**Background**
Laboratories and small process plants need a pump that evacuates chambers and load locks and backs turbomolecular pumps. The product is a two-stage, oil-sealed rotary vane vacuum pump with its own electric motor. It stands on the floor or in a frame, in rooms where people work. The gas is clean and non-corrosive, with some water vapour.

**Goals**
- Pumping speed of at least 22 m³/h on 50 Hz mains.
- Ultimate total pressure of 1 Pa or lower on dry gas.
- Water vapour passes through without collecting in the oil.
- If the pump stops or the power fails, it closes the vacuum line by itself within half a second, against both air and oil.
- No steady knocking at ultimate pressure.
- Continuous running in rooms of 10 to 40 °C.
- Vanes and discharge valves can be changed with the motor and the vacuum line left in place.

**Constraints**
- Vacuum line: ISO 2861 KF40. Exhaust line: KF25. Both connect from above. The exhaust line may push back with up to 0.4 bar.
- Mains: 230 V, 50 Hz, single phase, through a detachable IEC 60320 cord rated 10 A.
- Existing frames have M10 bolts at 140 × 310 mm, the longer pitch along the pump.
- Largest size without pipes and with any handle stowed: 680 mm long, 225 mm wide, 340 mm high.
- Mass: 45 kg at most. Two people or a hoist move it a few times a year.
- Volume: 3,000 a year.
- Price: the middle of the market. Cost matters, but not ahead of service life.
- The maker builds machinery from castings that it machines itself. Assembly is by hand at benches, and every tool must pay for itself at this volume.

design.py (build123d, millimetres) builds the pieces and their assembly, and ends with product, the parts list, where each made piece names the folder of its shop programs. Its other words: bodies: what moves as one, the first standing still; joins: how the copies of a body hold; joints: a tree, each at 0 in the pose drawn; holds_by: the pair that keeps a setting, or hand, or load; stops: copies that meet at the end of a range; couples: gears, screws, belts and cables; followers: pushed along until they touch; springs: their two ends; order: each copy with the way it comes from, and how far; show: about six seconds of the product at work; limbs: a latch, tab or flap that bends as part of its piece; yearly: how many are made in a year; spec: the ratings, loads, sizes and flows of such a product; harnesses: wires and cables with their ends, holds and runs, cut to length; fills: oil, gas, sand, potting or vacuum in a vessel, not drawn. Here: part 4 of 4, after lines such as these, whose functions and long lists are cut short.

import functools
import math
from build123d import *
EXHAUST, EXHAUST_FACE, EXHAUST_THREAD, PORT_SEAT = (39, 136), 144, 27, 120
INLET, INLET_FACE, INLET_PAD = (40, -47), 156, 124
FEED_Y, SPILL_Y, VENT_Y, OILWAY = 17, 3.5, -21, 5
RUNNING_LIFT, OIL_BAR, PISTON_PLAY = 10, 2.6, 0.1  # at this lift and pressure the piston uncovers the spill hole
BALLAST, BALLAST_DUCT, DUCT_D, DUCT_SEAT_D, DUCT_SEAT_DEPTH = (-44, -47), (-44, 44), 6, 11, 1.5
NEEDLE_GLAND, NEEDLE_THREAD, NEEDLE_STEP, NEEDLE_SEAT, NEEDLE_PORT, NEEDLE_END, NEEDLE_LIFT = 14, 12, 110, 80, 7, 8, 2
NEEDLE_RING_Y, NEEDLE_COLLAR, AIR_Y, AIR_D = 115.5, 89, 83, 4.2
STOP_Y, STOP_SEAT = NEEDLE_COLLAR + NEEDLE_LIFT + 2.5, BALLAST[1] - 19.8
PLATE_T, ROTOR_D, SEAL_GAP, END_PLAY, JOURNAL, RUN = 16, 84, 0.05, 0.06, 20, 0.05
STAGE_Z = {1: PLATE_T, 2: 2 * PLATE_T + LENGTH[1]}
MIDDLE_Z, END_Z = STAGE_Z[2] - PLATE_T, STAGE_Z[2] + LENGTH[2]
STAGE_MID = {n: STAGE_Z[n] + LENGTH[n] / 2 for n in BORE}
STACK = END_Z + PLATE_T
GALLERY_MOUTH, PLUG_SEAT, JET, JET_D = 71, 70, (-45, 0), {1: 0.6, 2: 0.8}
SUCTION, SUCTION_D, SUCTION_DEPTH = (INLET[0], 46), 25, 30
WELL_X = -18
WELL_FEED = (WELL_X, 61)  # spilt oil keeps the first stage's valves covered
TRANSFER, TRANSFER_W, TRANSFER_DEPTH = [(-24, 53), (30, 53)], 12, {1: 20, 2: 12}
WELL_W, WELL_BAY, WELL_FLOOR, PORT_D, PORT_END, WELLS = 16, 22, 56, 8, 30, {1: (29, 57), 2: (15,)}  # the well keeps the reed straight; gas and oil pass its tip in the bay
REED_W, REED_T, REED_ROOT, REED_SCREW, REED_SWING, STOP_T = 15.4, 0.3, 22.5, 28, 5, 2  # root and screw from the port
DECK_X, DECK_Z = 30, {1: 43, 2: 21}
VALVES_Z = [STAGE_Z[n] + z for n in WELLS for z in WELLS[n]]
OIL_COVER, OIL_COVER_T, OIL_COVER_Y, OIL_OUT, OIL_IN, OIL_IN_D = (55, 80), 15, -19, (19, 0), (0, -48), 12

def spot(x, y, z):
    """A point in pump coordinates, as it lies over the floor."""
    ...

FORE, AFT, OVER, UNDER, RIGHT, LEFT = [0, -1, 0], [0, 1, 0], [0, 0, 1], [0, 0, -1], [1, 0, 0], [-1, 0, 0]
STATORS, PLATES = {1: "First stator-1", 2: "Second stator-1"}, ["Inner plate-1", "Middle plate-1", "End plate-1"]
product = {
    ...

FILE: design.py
    "spec": {
        "mates": [["Inlet stub-1", "KF40 flange", spot(INLET[0], INLET_FACE, INLET[1]), OVER], ["Exhaust stub-1", "KF25 flange", spot(EXHAUST[0], EXHAUST_FACE, EXHAUST[1]), OVER]],
        "vacuum": ["Inlet stub-1", "Support-1", *PLATES, *STATORS.values()], "mbar": 0.004, "range_c": [10, 40], "rpm": 1450, "volts": 230, "watts": 750, "grams": 39900,
        "loads": [{"on": "Handle-1", "newtons": 400, "way": OVER}, {"on": "Casing strap-1", "newtons": 400, "way": OVER}, {"joint": "shaft", "newton_metres": 12.5}, {"in": "Oil casing-1", "bar": 0.5}],  # carrying, starting, back pressure
        "flows": [
            {"of": "air", "bar": 1, "in": spot(INLET[0], INLET_FACE - 10, INLET[1]), "out": spot(*SUCTION, PLATE_T), "open": {"inlet valve": RUNNING_LIFT}, "shut": {"inlet valve": 0}},
            {"of": "air", "bar": 1, "in": spot(*TRANSFER[0], MIDDLE_Z - 5), "out": spot(*TRANSFER[1], STAGE_Z[2] + 5)},
            {"of": "air", "bar": 0.3, "in": spot(WELL_X, WELL_FLOOR - 3, VALVES_Z[2]), "out": spot(EXHAUST[0], EXHAUST_FACE - 10, EXHAUST[1]), "open": {"discharge valve 3": REED_SWING}},
            {"of": "air", "bar": 1, "in": spot(BALLAST[0], AIR_Y, STOP_SEAT + 3), "out": spot(*BALLAST_DUCT, STAGE_MID[1]), "open": {"ballast": 360 * NEEDLE_LIFT}, "shut": {"ballast": 0}},
            {"of": "mineral oil", "bar": OIL_BAR, "in": spot(*OIL_OUT, STACK), "out": spot(INLET[0], FEED_Y, INLET[1] / 2)},
            {"of": "mineral oil", "bar": OIL_BAR, "in": spot(*OIL_OUT, STACK), "out": spot(*JET, MIDDLE_Z + PLATE_T / 2)},
            {"of": "mineral oil", "bar": 0.1, "in": spot(INLET[0], SPILL_Y, INLET[1] / 2), "out": spot(*WELL_FEED, STAGE_Z[1] + DECK_Z[1])},
        ],
    },
}
